Subject: Spraying drone for our field crews

Hello,

We run a crop-spraying service for rice and vegetable growers, and our own workshop will build the aircraft for our crews and two partner cooperatives. We need a battery-powered spraying quadcopter, about 60 a year. Knapsack spraying is slow and puts our people in the chemical.

It must carry 10 kg of liquid and put out 2 L/min. The crew must be able to change droplet size without changing the dose. After spraying, no more than 50 mL may stay in the tank. Dry, with batteries, it may weigh 20 kg at most, so that two people can lift it.

We already own 6-cell, 22 Ah packs, 206 x 91 x 62 mm and 2.45 kg each, charged in pairs. Please use one pair per flight. It should fly at least 10 minutes on them with a full tank. Packs must change by hand, and the crew must be able to cut the power by hand.

Take-off is from farm tracks, so keep it within 2.6 m over the rotor tips. For the van it must fold, without tools, into 900 x 900 mm and 750 mm high. An arm that has been unlocked must not drop on anyone's hands.

Expect 40 °C, rain, pesticide mist and a hose-down every evening. Landings are rough: allow for twice the full weight on the ground. Propeller blades break most often, and must be changed at the field's edge with hand tools.

Our workshop is the usual small drone builder's: machining, sheet and tube work, printing, welding and board assembly. Firms nearby do moulding, casting, composites, extrusion, spinning, rubber and finishing.

Regards,
Head of field operations

---

**1. What 30 kg asks of the aircraft**
I size everything at the limit: 20 kg dry plus 10 kg of liquid, or 294 N. Each rotor then hovers at 74 N. For gusts and climbs I want about twice that, so the peak is 146 N a rotor. The landing case is 588 N on the skids.

**2. Four 762 mm rotors, 1,600 mm across the diagonal**
Their discs cover 1.82 m². Ideal hover power is 294 N x 8.2 m/s = 2.4 kW, or 4.0 kW from the packs at 60 % overall efficiency. That is 90 A at 44.4 V. With 80 % of 22 Ah usable, it gives 11.7 minutes. Rotors of 600 mm would need about 5.1 kW and give 9.2 minutes, so they lose. The span is 1,600 + 762 = 2,362 mm. The price of four rotors is that a failed motor brings the aircraft down. That hazard stays open: I must ask the buyer how far the crews can keep people away.

**3. Arms that fold downward**
Folding sideways fails on room. The hinges are 509 mm apart along each side. Two 440 mm outer arms that fold toward each other would cross. If all four turn the same way, each is 497 mm long to its tip, and the next arm's half width of 20 mm no longer fits. I fold them down beside the tank, about a pin 30 mm under the tube's axis and 360 mm from the centre. The pivot is 515 mm above the floor and the arm reaches 497 mm beyond it, so it clears the floor by 18 mm. With the blades turned back along the arms, the plan is about 790 mm square.

**4. Tubes and the hinge under thrust**
- The inner tube is 6061, 35 x 1.5 mm. At the root socket it carries 146 N x 618 mm = 90 N m, or 71 MPa. The outer tube carries 55 N m at its hinge sleeve, so a 1 mm wall gives 62 MPa.
- Carbon tube of the same size would save about 0.4 kg in all. It can crack inside a clamp without showing it; aluminium shows a bend.
- Thrust presses the hinge faces together. Its 64 N m over 30 mm pulls the pin with at most 2.1 kN, or 30 MPa in the tongue's 72 mm² eye.
- A lever hooks over an eccentric catch and draws the faces shut with about 600 N. At 57 mm from the pin that is 34 N m, against 18 N m from a rear arm at twice its weight. A spring plunger locks the lever.
- Two conical springs clamp a dry bronze lining on each side of the tongue. A rear arm needs about 9 N m, and one lining alone holds only 4.5 kN x 0.3 x 5.9 mm = 8.0 N m. The second rubs on a 2 mm steel plate, whose square back keeps it from turning in the fork; the fork is 2 mm wider for it. The pin's narrow shoulder presses this plate hardest close to the pin, so I count only 4.5 kN x 0.3 x 3.8 mm = 5.1 N m there, and 13.1 N m in all.

**5. A hub of two plates**
Laser-cut 6061 plates, 2.5 and 2 mm thick, stand 45 mm apart. A milled socket and a split clamp hold each tube 62.5 mm apart, centre to centre, and take its moment as about 1.5 kN at the clamp and 1.65 kN at the socket. The side panels carry nothing, so they are routed phenolic laminate. Sealant, foam gaskets and grommets are meant to keep the spray out.

**6. Motors that close their own controller boxes**
I buy frameless motor parts and make the base and bell, so that the base also closes most of the potted controller's tub; a printed hood closes the rest. Four screws and one plug release the unit. Drive is direct.

At full load each rotor takes about 0.8 kW at 2,970 rpm, or 2.6 N m. The rear pair, with the centre of gravity slightly aft, needs about 2.7 N m until some 3 L are sprayed. A stator 20 mm high is rated at only 2.4 N m, and the thermistor in each winding would show that overload but not cure it. The stator is therefore 27 mm high, for 2.4 N m x 27 / 20 = 3.2 N m, with a 7.4 N m peak. I order the motors with this rating at 40 °C, nearly a fifth over the need. The extra length adds 0.7 kg over the four.

**7. Blades that can be changed**
Each blade turns on a steel sleeve under one M5 bolt. Glass-filled nylon is moulded in two hands, 240 of each a year, which repeats twist and weight. Outside its root a blade weighs about 58 g, centred 178 mm from the axis, and pulls 0.058 kg x 0.178 m x (440 rad/s)² = 2.0 kN at 4,200 rpm, or 12 MPa in the 28 x 6 mm web. Lift at full thrust could add about 100 MPa in bending. The pull relieves this as the blade rises, but the root needs overspeed and fatigue tests. The blade leans 73 N / 2.0 kN = 0.037 rad, and with the damp web's stiffness of 3.0 N m² the root keeps 0.037 x √(2,000 N x 3.0 N m²) = 2.9 N m, or 17 MPa. With the pull that is about 29 MPa; this nylon bears about 110 MPa when damp, but the eye's notch and fatigue aren't in this sum.

**8. A tank that empties forward**
The tank is rotationally moulded HDPE with a 3 mm wall, which suits 60 a year and a closed shape. Its floor falls 7° to a sump at the nose, the low end in forward flight. Brass inserts sit in blind pockets, so no screw pierces the wall. The packs lie in a tray on top, under two straps.

**9. Spinning discs instead of nozzles**
A nozzle's flow and droplet size both follow pressure. A disc sets droplet size by its speed and leaves dose to the pump. Two 56 mm discs hang under the rear rotors, each good for 1.1 L/min at 20,000 rpm. The pump gives 5 L/min. Each stalk swings toward the hub before its arm folds; otherwise the head would scrape the floor on the way down.

**10. Legs**
Legs and skids are 18 x 1 mm 6061 tube, joined by printed nylon clamps, with milled sockets under the hub and foam on the skids. At twice the weight a leg takes 147 N x 166 mm = 24 N m, or 114 MPa, without help from the cross bars. A landing on one skid doubles that, close to yield.

**11. Power and wiring**
The packs are in series through a 250 A fuse, each with its own latched plug. Pulling either plug cuts everything. There is no contactor, so the crew must disarm by radio first. If the radio fails, a hand must go between turning rotors, so a contactor with its own remote stop button must be added. It must stay closed when that button's signal is lost, or it would drop the aircraft in flight. Its place between the packs, its weight and how it breaks up to 232 A have still to be worked out. Motor wires run inside the arms, with about 55 mm of slack for the fold. Hose and atomiser cable run outside and bow past the hinge.

**Making**
- Laser: hub plates, arm clamps, brake plates, gaskets, seals.
- Milling and turning: hinges, sockets, motor parts, atomiser shells and discs.
- Sawn tube: arms, legs, skids, stalks.
- Nylon powder printing: lid, covers, leg clamps, brackets, tray.
- Bought: motor kits, controllers, bearings, pump, valves, avionics, packs, connectors, fasteners.

**Assembly**
1. Build both skid frames and join them with the cross bars.
2. Fit out the tank and hang it on its rubber mounts.
3. Fit sockets and boards to the bottom plate, and screw it to the legs.
4. Fit the inner tubes and hinges, then the finished outer arms.
5. Plug in the arm wires; add panels, top plate and lid.
6. Fit stalks, hoses and blades. Plug the packs in last.

For service, the lid gives access to plugs and blade fuses, and a drain cock empties the sump.

**Check against the brief**
- 60 a year: the processes suit it; not costed.
- 10 kg of liquid: the tank holds about 10.8 L to the brim, and peak thrust on charged packs is 584 N, 1.93 times the weight at 20.9 kg dry. At 44.4 V and about 3,800 rpm it is 1.6 times, to be tested in gusts. The motors' rating of 3.2 N m covers the 2.7 N m that the rear pair needs at first; their temperature is to be tested.
- 2 L/min: 2.2 L/min by the discs' rating; to be tested.
- Droplet size apart from dose: the discs can be slowed while the pump holds 2 L/min; the sizes this gives must be measured.
- 50 mL left: about 25 mL estimated; to be tested.
- 20 kg dry: not met. The pieces add up to about 19.6 kg, and wires and hoses bring about 0.7 kg more: 20.3 kg, without the contactor. That counts each stator core at 290 g, but its 57.6 cm³ of steel, as drawn, would weigh about 440 g; the four could bring 0.6 kg more, for 20.9 kg. Which parts can give up that weight has to be worked out, and the aircraft weighed.
- Your packs, changed by hand: met, with two straps, two plugs and a 211 x 187 mm tray for 206 x 182 mm.
- 10 minutes: not shown. The 11.7 calculated is for 30 kg in mild air. At 30.9 kg and 40 °C, with 180 W for pump and discs, it is 10.4, and that hangs on the assumed 60 %. Weight must come off, and hover power be measured.
- Power cut by hand: met on the ground, by pulling either plug once the motors are disarmed by radio; not met while they turn.
- 2.6 m span: met, 2.36 m.
- Folded size, no tools: met, about 790 x 790 x 643 mm of the 900 x 900 x 750 mm. The 18 mm under the arms needs level ground.
- Arm must not drop: the brake holds 13.1 N m in calculation, against about 9 N m from a rear arm, or 9.6 N m if its stator core weighs 440 g. Its linings wear, so it is to be tested both wet and worn.
- Heat, rain and hose-down: to be tested. The rotor motors have no running seals, so their 6901 bearings are ordered with lip seals.
- Pesticide mist: open. The buyer must name the products; oily ones swell the tank's EPDM bushes, which would then have to be FKM.
- Twice the weight on landing: the legs hold in calculation on both skids, at 114 MPa against a yield of about 240 MPa, but come close to yield on one, at 228 MPa. A thicker leg wall has to be worked out; to be tested, with the nylon clamps.
- Blade change with hand tools: met, two M5 bolts and a 4 mm key. Change blades in pairs matched in weight; the fine balance must wait for the workshop.

The model that follows has no contactor or stop button yet, its leg walls are still 1 mm thick, and its weight hasn't been cut. All three must be put right before it is released.

design.py (build123d, millimetres) builds the pieces and their assembly, and ends with product, the parts list, where each made piece names the folder of its shop programs. Its other words: bodies: what moves as one, the first standing still; joins: how the copies of a body hold; joints: a tree, each at 0 in the pose drawn; stops: copies that meet at the end of a range; cables: drawn only; order: each copy with the way it comes from, and how far; show: about six seconds of the product at work; carries: the load of its use; yearly: how many are made in a year; spec: the ratings, loads, sizes and flows of such a product; drives: what moves each axis; tools: tool points with their payload; balances: it walks, flies, swims or balances. Part 1 of 5:

FILE: design.py
"""BMT-14 crop-spraying quadcopter. The nose points to -x, the aircraft's left side to -y."""

import functools
import math
from collections import defaultdict

from build123d import *


# ---------------------------------------------------------------- layout
ARM_Z = 545  # tube axis over the floor
HINGE_R = 360
ROTOR_R = 800
ARMS = {"front left": 225, "front right": 135, "rear left": 315, "rear right": 45}
ROTOR_ANGLES = {"front left": 119, "front right": 60, "rear left": 39, "rear right": 129}
BLADE_LAG = {"front left": (4, 1), "front right": (3, 0), "rear left": (-5, 2), "rear right": (2, -1)}
CLOCKWISE = ("front left", "rear right")
REAR = ("rear left", "rear right")

# ---------------------------------------------------------------- screws and holes
PITCH = {3: 0.5, 4: 0.7, 5: 0.8, 6: 1, 8: 1.25}
CLEAR = {3: 3.4, 4: 4.5, 5: 5.5}
CAP_HEADS = {3: (5.5, 3, 2.5), 4: (7, 4, 3), 5: (8.5, 5, 4)}  # ISO 4762: across, high, key
BUTTON_HEADS = {3: (5.7, 1.65, 2), 4: (7.6, 2.2, 2.5), 5: (9.5, 2.75, 3)}  # ISO 7380
SINK_D = 6.72  # ISO 10642 M3
NUTS = {3: (5.5, 2.4, 4), 4: (7, 3.2, 5), 5: (8, 4.7, 6.2), 6: (10, 5.2, 7)}  # ISO 10511: across flats, hexagon, over all
TAPPING_D, TAPPING_PILOT, TAPPING_CLEAR = 2.9, 2.4, 3.2
LEAD_IN = 0.4
SLIT_PLAY, PRINT_PLAY = 0.2, 0.4  # on the diameter of a printed socket, with a slit and without

# ---------------------------------------------------------------- hub
HUB = (128, 96, 81, 143)  # octagon: half length, half width at the ends, half length at the sides, half width
HUB_CORNER_R = 3
GAP = 45  # between the plates
BOTTOM_T, TOP_T, PANEL_T = 2.5, 2, 2
FLOOR_Z, DECK_Z = ARM_Z - GAP / 2, ARM_Z + GAP / 2
BELLY_Z, LID_Z = FLOOR_Z - BOTTOM_T, DECK_Z + TOP_T
PANEL_INSET, PANEL_PLAY = 2, 0.1
TAB_H, TAB_ROOT_R, SLOT_W, SLOT_PLAY = 1.8, 1.1, 2.2, 0.4
SIDE_PANEL = (159, 16, (-54, 54))  # length, tab width, tab places
END_PANEL = (188.2, 16, (-40, 40))
CORNER_PANEL = (20.8, 8, (0,))
CORNER_PANEL_AT = 31.5  # from the arm's axis
BREATHER_HOLE, BREATHER_HEAD = 4, (6.5, 1.5)
HUB_DRAINS, DRAIN_D = [(-84, 0), (94, 0)], 2.5
END_POSTS = [(sx * 119, sy * 62) for sx in (-1, 1) for sy in (-1, 1)]
POST_AF, POST_STUD = 5.5, 8
GROMMET_HOLE, COAX_GROMMET_HOLE, OPEN_GROMMET_HOLE, GROMMET_LIP, GROMMET_RING = 20, 8, 13, 2, 4.4
GROMMETS = {"tail": (108, 0), "nose": (-104, -60)}
MAIN_SOCKETS, MAIN_POLES, MAIN_PINS, MAIN_D = [(-60, -31), (-60, 31)], 16, (7, 8), 8.5  # one to each pack, plus toward +y
MAIN_SOCKET_X, MAIN_SOCKET_W, MAIN_SOCKET_H, MAIN_SOCKET_HOLES, MAIN_NECK = (-22, 9), 34, 20, 44, (14, 32, 9.5)
MAIN_SHROUD, MAIN_SHROUD_WALL, MAIN_PLUG_L, MAIN_LATCH_W, MAIN_CATCH = 14, 2, 26, 10, (4.8, 0.8)
FUSE_HOLDER, FUSE_X, FUSE_HOLES, FUSE_THREAD = (40, 120, 29), 18, (24, 104), 7  # under the belly, where a hand reaches it
FUSE_BASE, FUSE_SPLIT, FUSE_WALL, FUSE_ROOM_L, FUSE_COVER_SCREWS, FUSE_LEDGE = 8, 12, 2, 84, 100, 4  # down from the belly
FUSE_STUDS, FUSE_STUD_D, FUSE_STUD_L, FUSE_BLADE, FUSE_BODY = 50.8, 8, 15, (16.2, 68.6, 1.6), (19, 29, 10.7)  # MEGA
FUSE_LUG, LUG_BARREL = (8.4, 16, 2), (11, 12, 30)  # for 6 AWG: the ring; the sleeved barrel across, from, to
STUD_WASHER, STUD_NUT = (8.4, 16, 1.6), (13, 6.8)  # ISO 7089 and ISO 4032 M8

LID_H, LID_WALL, LID_CHAMFER = 10, 2, 2
LID_GASKET_W, LID_STOP_D = 4, 7
LID_RIBS_X, LID_RIB_Y, LID_RIB_H = (-98, 62), 74, 4
NOTCH_W, NOTCH_FLOOR = 7, 3.4
ROOF_Z = LID_Z + LID_H
COVER_X = -18
COVER_FOOT, COVER_TOP = (80, 32, 34, 70), (54, 22, 24, 47)
COVER_SKIRT, COVER_H, COVER_WALL, COVER_EDGE_R = 10, 35, 2, 2.5
COVER_BOSSES = [(sx * 20, sy * 61) for sx in (-1, 1) for sy in (-1, 1)]
BOSS_D, BOSS_H, BOSS_PILOT = 8, 12, 10
HATCH = (70, 26, 28, 53)
GASKET_T, GASKET_SEAT = 2, 1.4  # free and squeezed
MAST_Y, MAST_D, MAST_H, MAST_WALL, MAST_EDGE_R = 106, 56, 63, 2, 5
MAST_BOSS_R, MAST_PAD_T = 22.5, 1.5
PLINTH_D, PLINTH_H = 32, 3  # keeps water on the lid out of the coax's hole
HELIX_D, HELIX_H, HELIX_HOLES, COAX_HOLE = 28, 54, 20, 10

CONTROLLER = (76, 52, 16)
PAD_T = 3
WIRE_SLOT, WIRE_SLOT_X = (16, 40), (-54, 54)  # fore and aft of the controller
HAND_HOLE, HAND_HOLE_Y = (112, 44), 52  # over the fuses and the plugs; the regulator board comes out through it
DRIVER_HOLE = 7  # over that board's outer screws
BOARD_T, BOARD_HOLE, STANDOFF_H = 1.6, 3.2, 8
POWER_BOARD, POWER_BOARD_T, POWER_HOLES = (96, 96), 2, (84, 40)
MAIN_PADS, MAIN_PAD_HOLE = [(-4, -16), (-4, 16)], 5.5  # plus, minus
ARM_SOCKET_R, ARM_POLES, ARM_PIN_HOLE = 46, 7.2, 2.7  # XT60
ARM_PLUG, ARM_SOCKET_X, ARM_NOSE = (16, 15.5, 8.2), (-1.8, 7.6), (7.7, 13.8, 6.6)  # XT60: long, wide, high
AUX_PLUGS = {"regulator": (-18.5, -38), "rear left": (17.5, -38), "pump": (2.5, 38), "rear right": (11, 38), "link": (40, 0)}
REGULATOR_INLET, REGULATOR_ROW = (-37, 0), 22
REGULATOR_PLUGS = {"flight": -27, "reserve": -16.5, "sensors": -7.5, "left lamp": 0.2, "right lamp": 7.9, "camera": 16.8, "radio": 27.5}  # along that row
REGULATOR_BOARD, REGULATOR_HOLES, REGULATOR_Y, REGULATOR_LIFT, REGULATOR_THREAD = (84, 54), (76, 38), -89, 5, 4
STAGE_X, STAGE_Y, HEAT_PAD = (-19, 2, 23), -8, (60, 22, 6)  # the pad under the three converters is squeezed by a sixth, and leads their heat into the bottom plate
RECEIVER, RECEIVER_Y = (64, 42, 16), 74
RADIO, RADIO_X = (28, 50, 14), 74

NOSE_BAR, NOSE_Z = (19, 104, 30), -3  # deep, wide, high; under the tube axis
NOSE_WALL, NOSE_HOOD = 2.5, 5
SPOT_Y, SPOT_D, SPOT_L = 31, 20, 12
NOSE_SCREW_Y, NOSE_STOP_D, NOSE_GASKET_W = 14, 7, 4
CAMERA, CAMERA_AT, CAMERA_CHEEK = 26, (-16, 0, -33), 3  # from the nose panel's face

# ---------------------------------------------------------------- arms
TUBE_D, TUBE_WALL, OUTER_WALL = 35, 1.5, 1  # the outer tube bears little over half of the root's moment
TUBE_BORE, SLEEVE_D, SHOULDER_BORE = 35.1, 41, 31
SLEEVE_R = SLEEVE_D / 2
KEEL_W, KEEL_Z, SPINE_W, KEEL_BLEND = 20, -29.5, 16, 5.2
PINCH_Z = -24.5  # clamp screws under the tube
SLIT_W, SLIT_SAW_D, SLIT_SAW_Z = 1.5, 40, -36
RIVET_D, RIVET_HOLE, RIVET_HEAD, RIVET_CROWN, RIVET_BULB = 4, 4.1, 8.4, 1.7, 5.8

ROOT_R = 159  # the root socket's face
ROOT_BLOCK, ROOT_W, ROOT_COLLAR, ROOT_CORNER = 28, 42, 23, 2
ROOT_HOLES = [(x, y) for x in (-22, -8) for y in (-16.5, 16.5)]
ROOT_THREAD = 7
ROOT_PINCH_X, ROOT_RIVET_X, ROOT_SLIT_X = (8, 17), 15, 10
SADDLE_R, SADDLE_W, SADDLE_T, SADDLE_BOLTS, SADDLE_SPLIT = 94, 52, 10, 44, 0.25
TUBE_START, TUBE_END_PLAY = 85, 0.5
GRIP_D, GRIP_T, GRIP_SQUEEZE, GRIP_SLIT, GRIP_R = 32.5, 5, 0.4, 0.5, TUBE_START + 2  # a slit rubber plug holds and seals the wires in each tube
ARM_WIRE_Z = FLOOR_Z + STANDOFF_H + POWER_BOARD_T + ARM_PLUG[2] / 2 - ARM_Z
POD_WIRE_D, POD_WIRE_AT, SIGNAL_D, SIGNAL_Z, DATA_D = 4, (4.5, 1), 2.5, 9, 3.2  # inside the tubes

SLEEVE_L, SLEEVE_STOP = 66, 8
HINGE_RIVETS = (18, 51)
PINCH_LUG, PINCH_X, HINGE_SLIT_X = 45, 55, 42
BLEND_R, SLOT_R, EDGE_R = 3.2, 2.6, 2  # inside corners
PIVOT_Z, KNUCKLE_R, KNUCKLE_NOSE_R, KNUCKLE_HEEL, KNUCKLE_ROOT = -30, 8.5, 6.5, 11, 16
TONGUE_W, FORK_PLAY, FORK_LEAD, FORK_DEPTH, FORK_TOP = 8, 0.4, 1, 8.6, -18
BRAKE_WASHER = (6.2, 16, 1)  # a friction lining is bonded to each side of the tongue; a hard steel washer lies under the springs
BRAKE_PLATE, PLATE_PLAY = 2, 0.2  # the lining toward +y rubs on this fixed plate, whose back stands just short of the fork's floor
BRAKE_Y = TONGUE_W / 2 + BRAKE_WASHER[2]
SHOULDER_Y = BRAKE_Y + BRAKE_PLATE
FORK_Y = (-BRAKE_Y, SHOULDER_Y + FORK_PLAY)
BRAKE_SPRING, BRAKE_LAND = (6.4, 14, 1.5, 1.8), 0.5
PIN_D, PIN_PLAY, BUSH_D = 6, 0.04, 8
PIN_JOURNAL = 9  # the journal slides in its cheek, so that its shoulder clamps the tongue without bending the fork
PIN_HEAD, KEY_SLOT, KEY_PLAY, HEAD_FLOAT = (13, 3), (10, 2), 0.2, 0.5  # the head's flats lie in a slot in that cheek, clear of its floor, so that folding can't turn the pin in its nut
PIN_L, PIN_THREAD = 30, 10  # from that shoulder; the tail is M6-6g, whose crests pass the bush
PIN_SHANK = PIN_L - PIN_THREAD
PIN_RELIEF, HEAD_RELIEF = (5.6, 0.7), 8.6  # across, wide: the grinding wheel runs out here, so that the shoulder seats, and under the head
FACE_PROUD = 0.02  # each face stands this far past the pivot, so that latching takes up the pin's play
FOLD = 90

LATCH_Z, EAR_R, LEVER_X, CATCH_X = 27, 4.5, 5, -12
INNER_EAR, POST_L = 19, 12
DOWEL_D, DOWEL_SEAT, DOWEL_EYE = 4, 3.98, 4.03
LEVER_L, LEVER_W, LEVER_T, LEVER_LIFT, LEVER_TAIL_R, LEVER_EDGE = 90, 24, 4, 5, 5, 1
WEB_W, WEB_SLOT, HOOK_W, HOOK_DROP, HOOK_SLOT_R = 6, 6.2, 5, 6, 3
HOOK_DRAW, HOOK_DWELL, HOOK_RAMP = 0.03, 7, 9  # the hook rides up a ramp onto a dwell (degrees) and draws the faces shut with 600 N
CATCH_D, CATCH_THROW, CATCH_TAIL, CATCH_THREAD, CATCH_FLATS = 5, 0.4, 11, 7.5, (4, 3)  # the catch is an eccentric, turned to set that draw and locked by its nut
DETENT_GAP, DETENT_HOLE, DETENT_RAMP = 0.2, 3.6, 2.8  # a tab of the lever hangs beside the post
PLUNGER_D, PLUNGER_L, PLUNGER_NUT, PLUNGER_NECK, PLUNGER_KNOB = 6, 16, (8, 3), (7, 4), (14, 10)  # across the post, with its knob out beyond the lever
PLUNGER_PIN, PLUNGER_REACH, PLUNGER_STROKE = 3, 2.8, 3
LEVER_SWING = 93
TIE_W, TIE_T, TIE_HEAD, TIE_TAIL = 3.6, 1.2, (6.2, 6.4, 4.6), 6
FRONT_TIES, REAR_TIES = (440, 618), (216, 440, 563, 722)
HOSE_D, LEAD_D, COAX_D = 6, 4, 2.5
HOSE_AT, LEAD_AT, COAX_AT = (15, -14.5), (17.6, -8.6), (13.8, -12.8)  # under the tube
BOW_X, BOW_Y = 50, 27  # at the hinge they bow out beyond the pin's tail, which they pass as the arm folds

# ---------------------------------------------------------------- pods, from the rotor's axis on the tube's
CLAMP_X, CLAMP_TOP, CLAMP_STOP = (-38, 42), 19.5, 15
CLAMP_RIVETS, CLAMP_PINCH_X, CLAMP_SLIT_X = (-5, 8), (-31, -17), -12
CROSS_SLIT_W, CROSS_SLIT_X, CROSS_SLIT_Z = 1, -11, 8  # frees the band that the screws draw shut
WIRE_WAY, WIRE_WAY_X = (16, 18), 23
TUB_SCREWS, TUB_BOSS_R, CLAMP_EAR_T = [(x, y) for x in (-17, 17) for y in (-24, 24)], 4, 4  # driven from below, outside the potting
LENS_SCREW_X = 35
MOUNT_PLATE, MOUNT_X, MOUNT_SCREWS = (52, 36, 5), 10, (14, 29)
STALK_X, STALK_SCREWS = 2, (29, 24)
POD_DRAIN_X = sum(MOUNT_SCREWS) / 2
STUB_D, STUB_L, STUB_STUD = 18, 52, 4.5

TUB_X, TUB_W, TUB_H, TUB_FLOOR, TUB_CORNER = (-72, 42), 50, 18, 3, 5
TUB_FRONT_SCREW = (19, 13)
HOOD_THREAD = 8
TUB_RIM = TUB_H - GASKET_SEAT  # the motor stands on the ears, which limit the gasket's squeeze
TUB_POCKET_X, TUB_POCKET_W, TUB_POCKET_R = (-68, 34), 36, 6.5  # potted to the rim
TUB_EARS, TUB_EAR_R, TUB_EAR_T, TUB_EAR_BLEND = [(x, math.copysign(32, y)) for x, y in TUB_SCREWS], 5, 5, 3.2
HOOD_SCREWS, HOOD_L, HOOD_H, HOOD_WALL, HOOD_R = [(-45, -21.5), (-45, 21.5)], 23.5, 11.5, 2, 4
HOOD_BACK_SCREWS, HOOD_STOP_D, HOOD_ROOM_X, HOOD_ROOM_W = [(-63, y) for _, y in HOOD_SCREWS], 6, (-68, -51), 30
HOOD_RIBS_X, HOOD_RIB = (-65, -59, -53), (2, 40, 0.8)
ESC_X, ESC_W, ESC_H, ESC_CAN_D, ESC_CAN_X = (-65, 8), 34, 9.5, 14, -60
ESC_TERMINALS = (14, 18, 4)  # long, wide, deep: the sockets of the phases and the thermistor face up, flush with the potting
POD_PLUG, POD_PLUG_R, POD_PLUG_FOOT, POD_NOSE = (12, 16), 3.5, -12, (8, 12, 6)  # the clamp's bore leaves it no room to come unplugged
POD_SOCKET_HEAD, POD_SOCKET_DROP = (16, 20, 10), 8  # sealed and glued into the tub's floor
ESC_LEADS = [(POD_WIRE_D, -5.5, 4), (POD_WIRE_D, 5.5, 4), (DATA_D, 0, 6.5)]  # from that socket, in the potting: across, y, over the floor
MOTOR_Z = CLAMP_TOP + TUB_H

LENS_D, LENS_L, LENS_CHAMFER, LENS_FLANGE = 37, 15, 4, 4
LENS_SPIGOT, LENS_SPIGOT_L, LENS_BORE, LENS_ROOM = 30.8, 11, 27, (23, 9)
LENS_EARS, LENS_EAR_R, LENS_BLEND = [(-6, -23), (6, -23)], 3.8, 1.6
LENS_EAR_HOLE, LENS_RING = 3, (19, 24, 0.8)
LAMP_BOARD_D = 26.6

# motor heights run from the underside of its base
BASE_D, BASE_T, BASE_STEP_D = 84, 5, 38
STATOR_D, STATOR_H, STATOR_Z, STATOR_BORE, SLOTS = 81, 27, 9, 34, 36  # the rear pair needs 2.7 N m; 20 high would give 2.4
STATOR_YOKE, STATOR_HUB, SPOKE_W, TOOTH_W, SHOE_T, SLOT_MOUTH, COIL_END = (50, 56), 39, 3, 2.4, 1.5, 1.4, 3
SHAFT_PLAY, SEAT_PRESS, CAP_PRESS = 0.02, 0.01, 0.03  # the shaft slides in its bearings; their outer rings, and its seat in the cap, are pressed
BEARING = (12, 24, 6)  # 6901
BEARING_SHOULDER, LOWER_BEARING_Z = 21, 3.5
UPPER_BEARING_Z = STATOR_Z + STATOR_H - BEARING[2]
BEARING_SPACER = (12.1, 15, UPPER_BEARING_Z - LOWER_BEARING_Z - BEARING[2])
PHASE_HOLE_X, PHASE_HOLE_D, INTAKE_Y, INTAKE_D = -29, 16, 33, 12
PHASE_D, PHASE_BUNG = 3, (16.4, 3)
PHASES = [(PHASE_D, -1, -4.6), (PHASE_D, -1, 0), (PHASE_D, -1, 4.6), (SIGNAL_D, 4, 0)]  # the last is the lead of the winding's thermistor
BELL_D, BELL_TOP, BELL_RIM, BELL_CHAMFER = 89, 45, 5, 2
YOKE_BORE, YOKE_Z = 86, 6.5
MAGNET_BORE, MAGNETS, MAGNET_GAP, GLUE_GAP = 82, 42, 0.8, 0.06
BELL_SPIGOT, BELL_SKIN, BELL_RECESS_D, BELL_BOSS_D, BELL_BOSS_T, BELL_NOSE_D = 2.5, 2.5, 80, 42, 8, 15.6
VENTS, VENT_W = 6, 22
SHAFT_HEAD, SHAFT_END = (16, 3), 1.2
CIRCLIP_GROOVE, CIRCLIP_SLOT, CIRCLIP_T = 11.5, 1.1, 1  # DIN 471 12 x 1

PROP_D, BLADE_PIVOT = 762, 29
PROP_SCREWS = [(x, y) for x in (-8, 8) for y in (-14, 14)]
PROP_HUB_T, PROP_PAD, PROP_PAD_R, PROP_BLEND, PROP_SPIGOT = 10, (27, 40), 5, 3.2, (16.05, 3.5)
BLADE_ROOT_R, BLADE_ROOT_T, BLADE_SHANK, BLADE_EYE, DRAFT = 14, 8.5, 16, 10.25, 1
ROOT_BOSS_D, ROOT_RIM, ROOT_WEB, RIM_RUN_OUT = 18, 3, 6, (9, 15)  # the web carries the blade's 2 kN; the rim runs out on it
SLEEVE_SEAT, SLEEVE_PLAY, SLEEVE_BORE, BLADE_BOLT_HOLE = (10, 1.5), 0.03, 5.1, 5.2  # the bolt clamps clip, sleeve and hub solid, at 7 N m
BLADE_FLOAT, BLADE_SPRING, SPRING_GROOVE = 0.6, (17.8, 21.6, 0.3, 1.2), (17.2, 22.2)  # a wave washer, 2.06 high when free, presses with 20 to 47 N over all the scatter and swelling of the root
STOP_BLOCK, STOP_BLOCK_GAP = (29.4, 18), 0.1
GATE_ROOM = 1.2  # the block is hollowed behind each root, where the stub of the blade's gate passes
PROP_WASHER = (10.4, 25, 1)
PROP_CLIP_W, PROP_CLIP_T = 22, 4
BLADE_SWING = 92
ROOT_BLEND, ROOT_FILLET = (1, 0.45, 0.1), 0.8  # the share of the web's section in the first sections: it flows into the aerofoil without a step
BLADE_SECTIONS = [  # at even steps from root to tip: leading edge, trailing edge, twist, thickness
    (12.5, -12.5, 2, 6.2), (16, -14.5, 11, 5.6), (22.5, -22.5, 18, 5), (26.5, -31, 21, 4.5), (27, -34.5, 21.5, 4.2), (26.5, -34, 20, 4),
    (25.5, -31.5, 18, 3.8), (24, -29, 16.5, 3.6), (23, -26.5, 15, 3.5), (22, -24.5, 14, 3.3), (21, -23, 13, 3.2), (20, -21.5, 12.5, 3),
    (19.5, -20, 12, 2.9), (18.5, -18.5, 11.5, 2.7), (17.5, -17, 11, 2.5), (16.5, -15, 10.5, 2.3), (14.5, -13, 10, 2), (10.5, -11, 9.5, 1.6),
]
BLADE_STEP = (PROP_D / 2 - BLADE_PIVOT - BLADE_SHANK) / (len(BLADE_SECTIONS) - 1)
BLADE = [(BLADE_SHANK + k * BLADE_STEP, *sizes, ROOT_BLEND[k] if k < len(ROOT_BLEND) else 0) for k, sizes in enumerate(BLADE_SECTIONS)]
TRAILING_LAND, CAMBER = 0.8, 0.3  # camber in thicknesses: a rotor lifts 70 N at 2900 rpm and 146 N at 4200

# ---------------------------------------------------------------- stalks, down from the knuckle
STALK_SPLAY, STALK_LEAN, STALK_SWING, STALK_STOWED = 9, 2, 65, 60  # the bracket's fixed splay; the rest about the bolt, toward the hub
STALK_FLANGE, STALK_DROP = (36, 32, 7), 36
STALK_EYE_R, STALK_TONGUE, STALK_CHEEK, FRICTION_WASHER = 11, 14, 5, (5.3, 20, 1)
WASHER = (5.3, 10, 1)  # ISO 7089 M5
STALK_SOCKET_D, STALK_SOCKET_Z = 32, (-13, -36)
STALK_D, STALK_WALL, STALK_Z = 22, 1.5, (-18, -102)
LEAD_PORT_ANGLE, PORT_WALL = 32, 2  # hose and lead enter the neck through close holes, sealed with silicone
NECK_TOP, NECK_CONE, NECK_FOOT, NECK_D, NECK_WALL = -92, -120, -149, 48, 2
NECK_SCREW_Z, NECK_SCREW_ANGLES, NECK_THREAD = -144.5, (60, 180, 300), 5.5
SHELL_Z, SHELL_D, SHELL_FLARE_Z, GUARD_D, GUARD_T = (-140, -186), 40, -175, 58, 3
SHELL_FLUTES, SHELL_FLUTE, SHELL_FLUTE_Z = 8, (20, 0.8), (-160, -174)
SPINNER_D, SPINNER_L, SPINNER_FLOOR, SPINNER_HOLES, SPINNER_THREAD = 24, 36, 10, 16, 6.5
SPINNER_SHAFT, SPINNER_SHAFT_L, SPINNER_CORE, SPINNER_WAY = 4, 24, 10, 7
CHANNEL_R, CHANNEL_D, FEED_R, FEED_D, FEED_RISE = 15.8, 4, 8, 3, 8
FEED_SPOT_D, FEED_SPOT_DEPTH = 4, 2.2  # a spot face square to the feed hole, with its mouth inside the cup's lip
VALVE_BODY, VALVE_L, VALVE_THREAD, VALVE_BORE, VALVE_ORIFICE = (7, 10), 18, 5, 2.6, 1.6
DISC_D, DISC_T, DISC_GAP, DISC_HUB = 56, 3, 1.5, (14, 7)
CUP_D, CUP_DEPTH, CUP_WALL, CUP_LIP = 24, 4, 2, (22, 1)  # the liquid forms a ring behind the lip, and spills evenly over it
CUP_Z = -CUP_DEPTH - CUP_WALL
DISC_GROOVES, DISC_GROOVE = 24, (2, 0.6, 15)  # wide, deep, from this radius

# ---------------------------------------------------------------- landing gear
SKID_Y, SKID_L, LEG_X, SPLAY = 303, 510, 54, 19.5
LEG_D, LEG_WALL, BAR_D = 18, 1, 16
FOAM_D, FOAM_L = 34, 172
SKID_CHAMFER = 0.3  # inside and outside, at both open ends
SKID_Z = FOAM_D / 2
SIN, COS = math.sin(math.radians(SPLAY)), math.cos(math.radians(SPLAY))
LEG_TOP = (BELLY_Z - SKID_Z) / COS  # along the leg from the skid's axis, like the three below
BAR_AT, RAIL_AT, BRACKET_AT = 73, 298, 340
LEG_Y = SKID_Y - LEG_TOP * SIN
COLLAR_D, EAR_T, PRINT_SLIT, EAR_HOLE = 24, 17, 1.2, 12.8
TEE_L, TEE_H, TEE_SEAT, TEE_SCREWS = 34, 36, 11, (15, 29)
BAR_COLLAR_H, BAR_SEAT, BAR_SOCKET, BAR_SOCKET_D, BAR_SCREW = 34, 13.5, 34, 22, (24, 11.8)
BAR_L = 2 * (SKID_Y - BAR_AT * SIN - BAR_SEAT)
RAIL_H, RAIL_WEB, RAIL_T, RAIL_SCREWS = 50, 20, 10, (-16, 16)
BRACKET_H, BRACKET_SCREWS = 2 * (BRACKET_AT - RAIL_AT) - RAIL_H, (-8, 8)  # it stands on the rail
BRACKET_PAD_D, BRACKET_PAD_T, BRACKET_OFFSET, BRACKET_WEB, BRACKET_ROOT = 22, 7, 15, 12, 20
DAMPER, DAMPER_SEAT, MOUNT_SLEEVE, MOUNT_WASHER = (8.2, 18, 3.5), 3, (5.3, 8), (5.3, 15, 1.2)  # the screw is tightened on the sleeve
FOOT_FLANGE, FOOT_FLANGE_Y, FOOT_CORNER = (46, 26), -3, 4
FOOT_SCREWS = [(x, y) for x in (-17.5, 17.5) for y in (-9.5, 3.5)]
FOOT_WEDGE, FOOT_L, FOOT_SEAT, FOOT_BOLT = 9, 36, 6, 26  # along the leg from the plate
FOOT_BORE, FOOT_HOLE = 18.1, 4.2
LEG_L = LEG_TOP - FOOT_SEAT - TEE_SEAT

# ---------------------------------------------------------------- tank and load, up from the tank's floor
TANK_Z, TANK_H, TANK_W, TANK_WALL, TANK_R = 226, 178, 230, 3, 12
TANK_PLAN = [(-136, 56), (-86, TANK_W / 2), (130, TANK_W / 2), (205, 45)]
SUMP_X, SUMP_W, SUMP_Z, FLOOR_SLOPE, FLOOR_END = (-80, -40), 80, -22, 7, 140  # the floor falls to a sump at the nose, which is low in flight
TAIL_SLOPE, TAIL_END = 38, 210
FLOOR_END_Z = SUMP_Z + (FLOOR_END - SUMP_X[1]) * math.tan(math.radians(FLOOR_SLOPE))
TAIL_Z = FLOOR_END_Z + (TAIL_END - FLOOR_END) * math.tan(math.radians(TAIL_SLOPE))
TANK_SIDE = [(-112, TANK_H), (-140, 98), (-104, 0), *[(x, SUMP_Z) for x in SUMP_X], (FLOOR_END, FLOOR_END_Z), (TAIL_END, TAIL_Z), (TAIL_END, TANK_H)]
TANK_END = [(98, TANK_H), (TANK_W / 2, 128), (TANK_W / 2, 60), (64, 0), (SUMP_W / 2, SUMP_Z)]
FILLER_X, FILLER_D, FILLER_Z, FILLER_BOWL_Z, FILLER_EDGE_R, FILLER_BLEND, MOUTH_D = 212, 96, 190, 158, 6, 5, 70
TICK_Z, TICK, TICK_ALONG = (100, 113, 126, 139, 152), (14, 2, 0.5), 0.7
INSERT_SIZES, INSERT_ROOM, INSERT_LEAD = {4: (5.6, 8), 5: (8, 11)}, 1.5, 0.6  # across, long; heat-set in blind pockets, over which the wall closes
TRAY_HOLE, SMALL_WASHER = 7, (4.3, 9, 0.8)  # room for the tank's shrinkage: M5 in the tray's wide holes, M4 in the 5.5 holes of pump and radar bracket, all on washers
MOUNT_Z = SKID_Z + BRACKET_AT * COS - TANK_Z
TRAY_SCREWS = [(x, y) for x in (-70, 44) for y in (-42, 42)]
PUMP_X, PUMP_FEET = 80, [(x, y) for x in (-40, 0) for y in (-31, 31)]  # up the floor from the sump
PUMP_L, PUMP_W, PUMP_H, PUMP_HEAD, PUMP_MOTOR_D, PUMP_FOOT_T, PUMP_AXIS = 123, 76, 52, 48, 44, 4, -28
PUMP_CORE, PUMP_SHAFT, PUMP_WAY = (20, 60), 5, 7
PORT_D, PORT_PITCH, PORT_L = 13.16, 1.337, 8  # G1/4
FILTER, METER = (30, 48), (26, 40)
RADAR_X, RADAR_Z, RADAR, RADAR_HOLES = 180, 10, (46, 56, 20), 76  # under the tail, 38 degrees clear of the rear cross bar
RADAR_PAD, RADAR_PAD_AT, RADAR_PAD_HOLES, RADAR_LEG = (30, 4), 48, 40, (14, 10)
OUTLET_AT, LEVEL_AT = (-58, 17, SUMP_Z), (-58, -17, SUMP_Z)
SEAL_HOLE, SEAL_BORE, SEAL_LIP, SPIGOT_D, SPIGOT_BARB = 21, 15, 2, 16, 17.5  # a spigot squeezes its bush by a sixth
RING_D, RING_T, RING_RELIEF, RING_H = 98, 6, (85.6, 5.4), 21
CAP_THREAD, CAP_PITCH, THREAD_DEPTH, THREAD_PLAY, THREAD_ROOT, THREAD_ANGLE = 90, 5, 2, 0.2, 2.2, 30  # a coarse trapezoidal thread, on and off in two turns
RING_TONGUE_D = 75  # locates the neck for spin welding
SEAL_T, SEAL_SEAT, CAP_BEAD = 3, 2.4, (93, 96, 1)  # only this narrow bead presses on the seal
CAP_SEAL_BORE = 83.6  # stretched over the thread, it grips the neck and stays on when the cap is off
CAP_D, CAP_H, CAP_TOP, CAP_RELIEF, CAP_CHAMFER = 100, 19, 3, (91, 5.4), 2
CAP_GRIPS, CAP_GRIP_D, CAP_GRIP_DEPTH, CAP_GRIP_H, VENT_HOLE = 16, 12, 1.5, 13, 6
STRAINER_D, STRAINER_FOOT_D, STRAINER_H, STRAINER_RIM, STRAINER_WALL, STRAINER_SLOTS = 69, 52, 58, (80, 2), 1.5, 30

PACK, PACK_X, PACK_CORNER = (206, 91, 62), -9, 5  # the stock size of a 6S 22 Ah pack
PACK_LEADS_Y, BALANCE_SOCKET = 60, (6, 20, 6)
TRAY_Z, TRAY_T, TRAY_BED, TRAY_WALL, TRAY_H, TRAY_CORNER = TANK_H, 2.5, 9, 4, 36, 8
TRAY_RIBS, TRAY_RIB_W, TRAY_FLUTES, TRAY_FLUTE = (-70, -14, 14, 70), 3, (-78, -46, 0, 46), (14, 2)
TRAY_LUG_X, TRAY_LUG = 78, (20, 7, 20)
TRAY_LIP, TRAY_PLAY = 3, 5  # room for the packs' tolerance and swelling, which the straps take up
STRAP_X, STRAP_W, STRAP_T, STRAP_Z = (-22, 22), 20, 1.5, 6.5

# ---------------------------------------------------------------- modelling helpers
X, Y, Z = Vector(1, 0, 0), Vector(0, 1, 0), Vector(0, 0, 1)
UP = (Align.CENTER, Align.CENTER, Align.MIN)
CUT, KEEP = Mode.SUBTRACT, Mode.INTERSECT


def across(width, middle=0):
    return middle - width / 2, middle + width / 2


def grid(length, width, x=0, y=0):
    return [(u, v) for u in across(length, x) for v in across(width, y)]


def polar(radius, angle):
    return radius * math.cos(math.radians(angle)), radius * math.sin(math.radians(angle))


def block(x, y, z, mode=Mode.ADD):
    """A box between the limits x, y and z."""
    with Locations((sum(x) / 2, sum(y) / 2, sum(z) / 2)):
        Box(abs(x[1] - x[0]), abs(y[1] - y[0]), abs(z[1] - z[0]), mode=mode)


def boss(d, at, way, length, mode=Mode.ADD):
    with Locations(Plane(at, z_dir=way)):
        Cylinder(d / 2, length, align=UP, mode=mode)


def hole(d, at, way, depth, lead=0):
    """A plain hole; lead is the 45 degree chamfer or countersink at its mouth."""
    boss(d, at, way, depth, CUT)
    if lead:
        with Locations(Plane(at, z_dir=way)):
            Cone(d / 2 + lead, d / 2, lead, align=UP, mode=CUT)


def tapped(m, at, way, depth):
    """A blind thread, with its tap drill three pitches deeper."""
    hole(m, at, way, depth)
    hole(m - PITCH[m], at, way, depth + 3 * PITCH[m])


def outline(corners, plane=Plane.XY):
    """A face through corners (u, v) or (u, v, radius)."""
    with BuildSketch() as flat:
        with BuildLine():
            Polyline(*[c[:2] for c in corners], close=True)
        make_face()
        for u, v, radius in (c for c in corners if len(c) == 3):
            fillet(flat.vertices().sort_by_distance((u, v, 0))[0], radius)
    return plane * flat.sketch


def turned(corners, mode=Mode.ADD):
    """Revolves corners (radius, z) about z."""
    revolve(outline(corners, Plane.XZ), Axis.Z, mode=mode)


def octagon(size, z=0, less=0, radius=0):
    a, b, c, d = (v - less * k for v, k in zip(size, (1, math.tan(math.pi / 8), math.tan(math.pi / 8), 1)))
    corners = [(a, b), (c, d), (-c, d), (-a, b), (-a, -b), (-c, -d), (c, -d), (a, -b)]
    return outline([(*p, radius) if radius else p for p in corners], Plane.XY.offset(z))


def make_ring(bore, outside, length):
    with BuildPart() as ring:
        Cylinder(outside / 2, length, align=UP)
        hole(bore, (0, 0, 0), Z, length)
    return ring.part


def make_case(size, radius=3):
    with BuildPart() as case:
        Box(*size, align=UP)
        fillet(case.edges().filter_by(Axis.Z), radius)
        chamfer(case.faces().sort_by(Axis.Z)[-1].edges(), 1)
    return case.part


def wall(angle, radius, side=0):
    """Where a panel stands: its x along the hub's edge, y up, z outward."""
    return Rot(0, 0, angle) * Plane((radius, side, 0), x_dir=Y, z_dir=X).location


def toward_side(angle):
    """+1 if the hub's side lies anticlockwise of the arm at this angle, else -1."""
    return round(math.sin(math.radians(2 * angle)))


def on_arms(points, radius):
    return [tuple(Vector(radius + x, y).rotate(Axis.Z, a))[:2] for a in ARMS.values() for x, y in points]


PANEL_IN = PANEL_INSET + PANEL_T
SIDE_WALLS = [wall(a, HUB[3] - PANEL_IN) for a in (90, 270)]
TAIL_WALL, NOSE_WALL_AT = (wall(a, HUB[0] - PANEL_IN) for a in (0, 180))
CORNER_WALLS = [wall(a, (HUB[0] + HUB[1]) / math.sqrt(2) - PANEL_IN, toward_side(a) * CORNER_PANEL_AT) for a in ARMS.values()]
ROOT_SCREWS = on_arms(ROOT_HOLES, ROOT_R)
SADDLE_SCREWS = on_arms([(0, y) for y in across(SADDLE_BOLTS)], SADDLE_R)
FOOT_HOLES = [(x + u, side * (LEG_Y - v)) for x in (-LEG_X, LEG_X) for side in (-1, 1) for u, v in FOOT_SCREWS]
SIDE_POSTS = [(x, y) for x, y in FOOT_HOLES if abs(x) < LEG_X and abs(y) > LEG_Y]
POSTS = SIDE_POSTS + END_POSTS
POWER_POSTS, REGULATOR_POSTS = grid(*POWER_HOLES), grid(*REGULATOR_HOLES, y=REGULATOR_Y)
MAIN_SOCKET_SCREWS = [(x, v) for x, y in MAIN_SOCKETS for v in across(MAIN_SOCKET_HOLES, y)]
FUSE_SCREWS = grid(*FUSE_HOLES, FUSE_X)
MASTS = [(COVER_X, -MAST_Y), (COVER_X, MAST_Y)]
MAST_BOSSES = [polar(MAST_BOSS_R, a) for a in (0, 120, 240)]
TANK_MOUNTS = [(x, side) for x in (-LEG_X - BRACKET_OFFSET, LEG_X + BRACKET_OFFSET) for side in (-1, 1)]
TANK_FLOOR = Pos(SUMP_X[1], 0, SUMP_Z) * Rot(0, -FLOOR_SLOPE, 0)
RADAR_SEAT = Pos(FLOOR_END, 0, FLOOR_END_Z) * Rot(0, -TAIL_SLOPE, 0) * Pos(RADAR_PAD_AT, 0, 0)


# ---------------------------------------------------------------- hub
def plate_sketch():
    """What both plates share: the outline, the panels' slots and the holes of the arm roots."""
    with BuildSketch() as plate:
        add(octagon(HUB, radius=HUB_CORNER_R))
        for walls, (_, tab, tabs) in ((SIDE_WALLS, SIDE_PANEL), ((TAIL_WALL, NOSE_WALL_AT), END_PANEL), (CORNER_WALLS, CORNER_PANEL)):
            with Locations(*[at * Pos(x, 0, PANEL_T / 2) * Rot(-90, 0, 0) for at in walls for x in tabs]):
                SlotCenterToCenter(tab + SLOT_PLAY, SLOT_W, mode=CUT)
        with Locations(*ROOT_SCREWS, *SADDLE_SCREWS, *POSTS):
            Circle(CLEAR[3] / 2, mode=CUT)
    return plate.sketch


def make_bottom_plate():
    with BuildPart() as plate:
        extrude(plate_sketch(), BOTTOM_T, Z)
        with BuildSketch():
            with Locations(*FOOT_HOLES, *POWER_POSTS, *REGULATOR_POSTS, *MAIN_SOCKET_SCREWS, *FUSE_SCREWS):
                Circle(CLEAR[3] / 2)
            with Locations(GROMMETS["tail"]):
                Circle(GROMMET_HOLE / 2)
            with Locations(GROMMETS["nose"]):
                Circle(COAX_GROMMET_HOLE / 2)
            with Locations(*HUB_DRAINS):
                Circle(DRAIN_D / 2)
            with Locations(*MAIN_SOCKETS):
                RectangleRounded(MAIN_NECK[0] + 0.4, MAIN_NECK[1] + 0.4, 3)
        extrude(amount=BOTTOM_T, mode=CUT)
    return plate.part


def make_top_plate():
    with BuildPart() as plate:
        extrude(plate_sketch(), TOP_T, Z)
        with BuildSketch():
            with Locations(*[(COVER_X + x, 0) for x in WIRE_SLOT_X]):
                RectangleRounded(*WIRE_SLOT, 6)
            with Locations((0, -HAND_HOLE_Y), (0, HAND_HOLE_Y)):
                RectangleRounded(*HAND_HOLE, 14)
            with Locations(*MASTS):
                Circle(OPEN_GROMMET_HOLE / 2)
            with Locations(*[(x, y) for x, y in REGULATOR_POSTS if y < REGULATOR_Y]):
                Circle(DRIVER_HOLE / 2)
        extrude(amount=TOP_T, mode=CUT)
    return plate.part


def make_panel(size, holes=()):
    length, tab, tabs = size
    edge = GAP / 2 - PANEL_PLAY
    with BuildPart() as panel:
        with BuildSketch() as plan:
            Rectangle(length, 2 * edge)
            with Locations(*[(x, 0) for x in tabs]):
                Rectangle(tab, 2 * (edge + TAB_H))
            fillet(plan.vertices().filter_by(lambda v: abs(abs(v.Y) - edge) < 0.01 and abs(v.X) < length / 2 - 1), TAB_ROOT_R)
        extrude(amount=PANEL_T)
        for d, x, y in holes:
            hole(d, (x, y, 0), Z, PANEL_T)
    return panel.part


def make_side_panel():
    return make_panel(SIDE_PANEL)


def make_tail_panel():
    return make_panel(END_PANEL)


def make_corner_panel():
    return make_panel(CORNER_PANEL, [(BREATHER_HOLE, 0, 0)])


NOSE_PANEL_HOLES = [(CLEAR[3], y, NOSE_Z) for y in (-NOSE_SCREW_Y, NOSE_SCREW_Y)] + [(COAX_GROMMET_HOLE, y, NOSE_Z) for y in (-SPOT_Y, 0, SPOT_Y)]


def make_nose_panel():
    return make_panel(END_PANEL, NOSE_PANEL_HOLES)


def make_lid():
    under = LID_H - LID_WALL
    with BuildPart() as lid:
        extrude(octagon(HUB, GASKET_SEAT, radius=HUB_CORNER_R), LID_H - GASKET_SEAT, Z)
        chamfer(lid.faces().sort_by(Axis.Z)[-1].edges(), LID_CHAMFER)
        extrude(octagon(HUB, less=LID_WALL, radius=1), under - 1, Z, mode=CUT)
        extrude(octagon(HUB, less=LID_WALL + 1, radius=1), under, Z, mode=CUT)
        for x in LID_RIBS_X:
            block(across(LID_WALL, x), across(2 * min(HUB[3], HUB[0] + HUB[1] - abs(x) - 2) - LID_WALL), (under - LID_RIB_H, under))
        for y in (-LID_RIB_Y, LID_RIB_Y):
            block(across(2 * HUB[0] - LID_WALL), across(LID_WALL, y), (under - LID_RIB_H, under))
        for x, y in MASTS:
            boss(MAST_D, (x, y, under), -Z, MAST_PAD_T)
            boss(PLINTH_D, (x, y, LID_H), Z, PLINTH_H)
        notches = [Location((x, y, 0), 90 * math.copysign(1, y) if (x, y) in SIDE_POSTS else 90 - math.copysign(90, x)) for x, y in POSTS]
        with BuildSketch(Plane.XY.offset(GASKET_SEAT)):  # the screws' pads
            with Locations(*notches):
                SlotCenterToCenter(0.1, NOTCH_W + 2 * LID_WALL)
                Rectangle(NOTCH_W + 0.5, NOTCH_W + 2 * LID_WALL, align=(Align.MIN, Align.CENTER))
        extrude(amount=under - GASKET_SEAT)
        for x, y in POSTS:  # these limit the gasket's squeeze
            boss(LID_STOP_D, (x, y, 0), Z, GASKET_SEAT)
        with BuildSketch(Plane.XY.offset(NOTCH_FLOOR)):
            with Locations(*notches):
                SlotCenterPoint((NOTCH_W, 0), (0, 0), NOTCH_W)
        extrude(amount=LID_H, mode=CUT)
        extrude(Pos(COVER_X, 0) * octagon(HATCH, radius=4), LID_H, Z, mode=CUT)
        with BuildSketch():
            with Locations(*POSTS, *[(x + u, y) for x, y in MASTS for u in across(HELIX_HOLES)]):
                Circle(CLEAR[3] / 2)
            with Locations(*[(COVER_X + u, v) for u, v in COVER_BOSSES], *[(x + u, y + v) for x, y in MASTS for u, v in MAST_BOSSES]):
                Circle(TAPPING_CLEAR / 2)
            with Locations(*MASTS):
                Circle(COAX_HOLE / 2)
        extrude(amount=LID_H + PLINTH_H, mode=CUT)
    return lid.part


def make_lid_gasket():
    with BuildPart() as gasket:
        extrude(octagon(HUB, radius=HUB_CORNER_R), GASKET_T, Z)
        extrude(octagon(HUB, less=LID_GASKET_W, radius=1), GASKET_T, Z, mode=CUT)
    return gasket.part


def make_cover():
    with BuildPart() as cover:
        loft([octagon(COVER_FOOT, GASKET_SEAT), octagon(COVER_FOOT, COVER_SKIRT), octagon(COVER_TOP, COVER_H)], ruled=True)
        fillet(cover.edges().filter_by(lambda e: e.center().Z > GASKET_SEAT + 1), COVER_EDGE_R)
        rooms = ((COVER_FOOT, 0, COVER_WALL), (COVER_FOOT, COVER_SKIRT - 1, COVER_WALL), (COVER_TOP, COVER_H - COVER_WALL, 1))
        loft([octagon(*room) for room in rooms], ruled=True, mode=CUT)
        for x, y in COVER_BOSSES:
            boss(BOSS_D, (x, y, 0), Z, BOSS_H + 1)
            block(across(COVER_WALL, x), (y, math.copysign(COVER_FOOT[3] - 1, y)), (GASKET_T, COVER_SKIRT))
            hole(TAPPING_PILOT, (x, y, 0), Z, BOSS_PILOT, LEAD_IN)
    return cover.part


def make_cover_gasket():
    with BuildPart() as gasket:
        extrude(octagon(COVER_FOOT, radius=COVER_EDGE_R), GASKET_T, Z)
        extrude(octagon(HATCH, radius=4), GASKET_T, Z, mode=CUT)
        for x, y in COVER_BOSSES:
            hole(BOSS_D + 0.4, (x, y, 0), Z, GASKET_T)
    return gasket.part


def make_pad(case):
    with BuildPart() as pad:
        with BuildSketch():
            RectangleRounded(case[0] - 4, case[1] - 4, 4)
        extrude(amount=PAD_T)
    return pad.part


def make_controller_pad():
    return make_pad(CONTROLLER)


def make_receiver_pad():
    return make_pad(RECEIVER)


def make_radio_pad():
    return make_pad(RADIO)


def make_antenna_housing():
    r, inner, roof = MAST_D / 2, MAST_D / 2 - MAST_WALL, MAST_H - MAST_WALL
    with BuildPart() as housing:
        turned([(inner, 0), (r, 0), (r, MAST_H, MAST_EDGE_R), (0, MAST_H), (0, roof), (inner, roof, MAST_EDGE_R - MAST_WALL)])
        for x, y in MAST_BOSSES:
            boss(BOSS_D, (x, y, 0), Z, BOSS_H)
            hole(TAPPING_PILOT, (x, y, 0), Z, BOSS_PILOT, LEAD_IN)
    return housing.part


def make_nose_gasket():
    _, wide, high = NOSE_BAR
    with BuildPart() as gasket:
        with BuildSketch():
            RectangleRounded(wide, high, high / 3)
            offset(amount=-NOSE_GASKET_W, mode=CUT)
        extrude(amount=GASKET_T)
    return gasket.part

def make_nose_housing():
    """Its two stops lie on x = 0, against the nose panel, and limit the gasket's squeeze; z = 0 is the height of the arms."""
    deep, wide, high = NOSE_BAR
    cx, _, cz = CAMERA_AT
    with BuildPart() as nose:
        with BuildSketch(Plane.YZ):
            with Locations((0, NOSE_Z)):
                RectangleRounded(wide, high, high / 3)
        extrude(amount=-deep)
        chamfer(nose.faces().sort_by(Axis.X)[0].edges(), 1.5)
        top = NOSE_Z + high / 2
        extrude(outline([(0, top), (-deep - NOSE_HOOD, top), (-deep - NOSE_HOOD, top + 2), (0, top + NOSE_HOOD)], Plane.XZ), wide / 2 - high / 3, both=True)
        block((0, -GASKET_SEAT), across(wide), across(2 * high), CUT)
        block((0, NOSE_WALL - deep), across(2 * NOSE_SCREW_Y - BOSS_D), across(high - 2 * NOSE_WALL, NOSE_Z), CUT)
        hole(COAX_GROMMET_HOLE, (-deep / 2, 0, NOSE_Z), -Z, high)
        for side in (-1, 1):
            hole(SPOT_D + PRINT_PLAY, (-deep, side * SPOT_Y, NOSE_Z), X, SPOT_L - 1, LEAD_IN)
            hole(SPOT_D - 4, (0, side * SPOT_Y, NOSE_Z), -X, deep)
            boss(NOSE_STOP_D, (0, side * NOSE_SCREW_Y, NOSE_Z), -X, GASKET_SEAT)
            hole(TAPPING_PILOT, (0, side * NOSE_SCREW_Y, NOSE_Z), -X, BOSS_PILOT, LEAD_IN)
            cheek = [(-4, NOSE_Z), (2 - deep, NOSE_Z), (cx - 7, cz - 6, 5), (cx + 7, cz - 6, 5)]
            extrude(outline([(u, min(v, NOSE_Z - high / 2 + 1), *r) for u, v, *r in cheek], Plane.XZ.offset(-side * CAMERA / 2)), CAMERA_CHEEK, Y * side)
            hole(CLEAR[3], (cx, 0, cz), Y * side, CAMERA)
    return nose.part


def make_board(size, holes, thickness=BOARD_T, wires=()):
    with BuildPart() as board:
        with BuildSketch():
            RectangleRounded(*size, 3)
            with Locations(*grid(*holes)):
                Circle(BOARD_HOLE / 2, mode=CUT)
        extrude(amount=thickness)
        for d, x, y in wires:
            hole(d, (x, y, 0), Z, thickness)
    return board.part


def make_power_board():
    pads = [(MAIN_PAD_HOLE, *at) for at in MAIN_PADS] + [(ARM_PIN_HOLE, *at) for at in on_arms([(0, y) for y in across(ARM_POLES)], ARM_SOCKET_R)]
    return make_board(POWER_BOARD, POWER_HOLES, POWER_BOARD_T, pads)


def make_regulator_board():
    return make_board(REGULATOR_BOARD, REGULATOR_HOLES)


def make_lamp_board():
    with BuildPart() as board:
        Cylinder(LAMP_BOARD_D / 2, BOARD_T, align=UP)
    return board.part


# ---------------------------------------------------------------- arms: x runs outward along the tube
def sleeve_section(bottom, top=None, box_top=None):
    """A round sleeve with its keel, and on top a spine, a flat seat or nothing."""
    with BuildSketch() as section:
        Circle(SLEEVE_R)
        Rectangle(KEEL_W, -bottom, align=(Align.CENTER, Align.MAX))
        if top:
            Rectangle(SPINE_W, top, align=(Align.CENTER, Align.MIN))
        fillet(section.vertices().filter_by(lambda v: abs(math.hypot(v.X, v.Y) - SLEEVE_R) < 0.01 and abs(v.Y) > 1), KEEL_BLEND)
        if box_top:
            Rectangle(SLEEVE_D, box_top, align=(Align.CENTER, Align.MIN))
            with Locations((0, box_top)):
                Rectangle(SLEEVE_D, SLEEVE_D, align=(Align.CENTER, Align.MIN), mode=CUT)
    return Plane.YZ * section.sketch


def slit(start, end):
    """What a slitting saw takes out of the keel, run from start to end."""
    with BuildSketch() as cut:
        with Locations(((start + end) / 2, SLIT_SAW_Z)):
            SlotCenterToCenter(abs(end - start), SLIT_SAW_D)
    extrude(Plane.XZ * cut.sketch, SLIT_W / 2, both=True, mode=CUT)


def pinch_hole(m, x):
    """Clear on the +y side of the slit, tapped on the other."""
    hole(CLEAR[m], (x, 0, PINCH_Z), Y, KEEL_W / 2)
    hole(m, (x, 0, PINCH_Z), -Y, KEEL_W / 2)


def cross_hole(d, x, z=0):
    hole(d, (x, -SLEEVE_D, z), Y, 2 * SLEEVE_D)


def make_root_socket():
    with BuildPart() as socket:
        with BuildSketch(Plane.YZ):
            RectangleRounded(ROOT_W, GAP, ROOT_CORNER)
        extrude(amount=-ROOT_BLOCK)
        extrude(sleeve_section(KEEL_Z), ROOT_COLLAR, X)
        hole(TUBE_BORE, (ROOT_COLLAR, 0, 0), -X, ROOT_COLLAR + ROOT_BLOCK, LEAD_IN)
        slit(ROOT_SLIT_X, ROOT_COLLAR + SLIT_SAW_D)
        for x in ROOT_PINCH_X:
            pinch_hole(3, x)
        cross_hole(RIVET_HOLE, ROOT_RIVET_X)
        for x, y in ROOT_HOLES:
            tapped(3, (x, y, GAP / 2), -Z, ROOT_THREAD)
            tapped(3, (x, y, -GAP / 2), Z, ROOT_THREAD)
    return socket.part


def clamp_half(bolt_hole):
    """Half a clamp, lying flat: the tube's axis is z, and the plate bears on its -y edge."""
    with BuildPart() as half:
        extrude(outline([(-SADDLE_W / 2, -SADDLE_SPLIT), (-SADDLE_W / 2, -GAP / 2, 1), (SADDLE_W / 2, -GAP / 2, 1), (SADDLE_W / 2, -SADDLE_SPLIT)]), SADDLE_T / 2, both=True)
        hole(TUBE_D, (0, 0, -SADDLE_T / 2), Z, SADDLE_T)
        for x in across(SADDLE_BOLTS):
            hole(bolt_hole, (x, 0, 0), -Y, GAP / 2)
    return half.part


def make_root_saddle():
    return clamp_half(3)


def make_root_clamp():
    return clamp_half(CLEAR[3])


def make_wire_grip():
    """The wires are laid in through its slits, which close in the tube."""
    with BuildPart() as grip:
        with BuildSketch():
            Circle(GRIP_D / 2)
            for d, at, angle in [*[(POD_WIRE_D, (y, ARM_WIRE_Z), math.copysign(30, y) - 90) for y in across(ARM_POLES)], (SIGNAL_D, (0, SIGNAL_Z), 90)]:
                with Locations(Location(at, angle)):
                    Circle((d - GRIP_SQUEEZE) / 2, mode=CUT)
                    Rectangle(GRIP_D, GRIP_SLIT, align=(Align.MIN, Align.CENTER), mode=CUT)
        extrude(amount=GRIP_T)
    return grip.part


INNER_TUBE_L = HINGE_R - SLEEVE_STOP - TUBE_START
OUTER_TUBE_L = ROTOR_R + CLAMP_STOP - TUBE_END_PLAY - HINGE_R - SLEEVE_STOP
INNER_TUBE_HOLES = [r - TUBE_START for r in (ROOT_R + ROOT_RIVET_X, *(HINGE_R - x for x in HINGE_RIVETS))]
OUTER_TUBE_HOLES = [x - SLEEVE_STOP for x in (*HINGE_RIVETS, *(ROTOR_R - HINGE_R + x for x in CLAMP_RIVETS))]


def make_tube(d, thick, length, holes=(), hole_d=RIVET_HOLE):
    """Along x from 0, with holes across it along y."""
    with BuildPart() as tube:
        boss(d, (0, 0, 0), X, length)
        hole(d - 2 * thick, (0, 0, 0), X, length)
        for x in holes:
            cross_hole(hole_d, x)
    return tube.part


def make_inner_tube():
    return make_tube(TUBE_D, TUBE_WALL, INNER_TUBE_L, INNER_TUBE_HOLES)


def make_outer_tube():
    return make_tube(TUBE_D, OUTER_WALL, OUTER_TUBE_L, OUTER_TUBE_HOLES)


EAR_TOP, LEVER_SEAT, POST_X = LATCH_Z + EAR_R, LATCH_Z + LEVER_LIFT, SLEEVE_L - POST_L
PLUNGER_X = -POST_X - POST_L / 2


def hinge_section():
    return sleeve_section(PIVOT_Z - KNUCKLE_R, LEVER_SEAT)


def hinge_profile(way):
    """A half from the side. The pivot is at x = 0, and the sleeve runs toward way."""
    low, high = PIVOT_Z - KNUCKLE_R, PIVOT_Z + KNUCKLE_R
    ear = LEVER_X + EAR_R if way > 0 else INNER_EAR
    post = [(SLEEVE_L, SLEEVE_R)] if way > 0 else [(POST_X, SLEEVE_R, BLEND_R), (POST_X, LEVER_SEAT), (SLEEVE_L, LEVER_SEAT)]
    spine = [(-FACE_PROUD, EAR_TOP), (ear, EAR_TOP, EAR_R), (ear, SLEEVE_R, BLEND_R), *post]
    keel = [(SLEEVE_L, KEEL_Z, EDGE_R), (PINCH_LUG, KEEL_Z, EDGE_R), (PINCH_LUG, -SLEEVE_R, BLEND_R), (KNUCKLE_ROOT, -SLEEVE_R, BLEND_R), (KNUCKLE_HEEL, low, EDGE_R), (-KNUCKLE_R, low, KNUCKLE_R), (-KNUCKLE_R, high, KNUCKLE_NOSE_R), (-FACE_PROUD, high)]
    return outline([(way * u, *rest) for u, *rest in spine + keel], Plane.XZ)


def hinge_half(way):
    with BuildPart() as half:
        extrude(Pos(-way * KNUCKLE_R, 0, 0) * hinge_section(), SLEEVE_L + KNUCKLE_R, X * way)
        if way < 0:  # the cheek beside the brake plate stands out by the plate's thickness
            block((-KNUCKLE_HEEL, KNUCKLE_R), (0, KEEL_W / 2 + BRAKE_PLATE), (PIVOT_Z - KNUCKLE_R, -SHOULDER_BORE / 2))
        extrude(hinge_profile(way), SLEEVE_D, both=True, mode=KEEP)
        hole(TUBE_BORE, (way * SLEEVE_L, 0, 0), X * -way, SLEEVE_L - SLEEVE_STOP, LEAD_IN)
        hole(SHOULDER_BORE, (-way * FACE_PROUD, 0, 0), X * way, SLEEVE_L, LEAD_IN)
        slit(way * HINGE_SLIT_X, way * (SLEEVE_L + SLIT_SAW_D))
        pinch_hole(4, way * PINCH_X)
        for x in HINGE_RIVETS:
            cross_hole(RIVET_HOLE, way * x)
        block((-KNUCKLE_R * way, (POST_X - 2 * BLEND_R) * way), across(WEB_SLOT), (SLEEVE_R, SLEEVE_D), CUT)  # the lever's slot
    return half.part


KEY_FLOOR = KEEL_W / 2 + BRAKE_PLATE - KEY_SLOT[1]


def key_slot_sketch():
    """For the hinge pin's head, and open toward the knuckle's nose."""
    back, front = -PIN_HEAD[0] / 2 - HEAD_FLOAT, 2 * KNUCKLE_R
    low, high = across(KEY_SLOT[0], PIVOT_Z)
    return outline([(back, low, SLOT_R), (front, low), (front, high), (back, high, SLOT_R)], Plane.XZ.offset(-KEY_FLOOR))


def make_inner_hinge():
    near, far = FORK_Y
    with BuildPart() as half:
        add(hinge_half(-1))
        fork = [(near, -SLEEVE_D), (far, -SLEEVE_D), (far, FORK_TOP, SLOT_R), (near, FORK_TOP, SLOT_R)]
        extrude(outline(fork, Plane.YZ), FORK_DEPTH, both=True, mode=CUT)  # the folded arm hangs just short of its floor
        mouth = [(KNUCKLE_R - FORK_LEAD, near), (KNUCKLE_R, near - FORK_LEAD), (KNUCKLE_R, far + FORK_LEAD), (KNUCKLE_R - FORK_LEAD, far)]
        extrude(outline(mouth, Plane.XY.offset(FORK_TOP)), SLEEVE_D, -Z, mode=CUT)
        extrude(key_slot_sketch(), KEY_SLOT[1], Y, mode=CUT)
        hole(PIN_JOURNAL, (0, 0, PIVOT_Z), Y, KEEL_W)
        hole(PIN_D, (0, 0, PIVOT_Z), -Y, KEEL_W)
        hole(PIN_D, (CATCH_X, 0, LATCH_Z), Y, SPINE_W)
        hole(DOWEL_EYE, (CATCH_X, 0, LATCH_Z), -Y, SPINE_W)
        cross_hole(PLUNGER_D, PLUNGER_X, LATCH_Z)
    return half.part
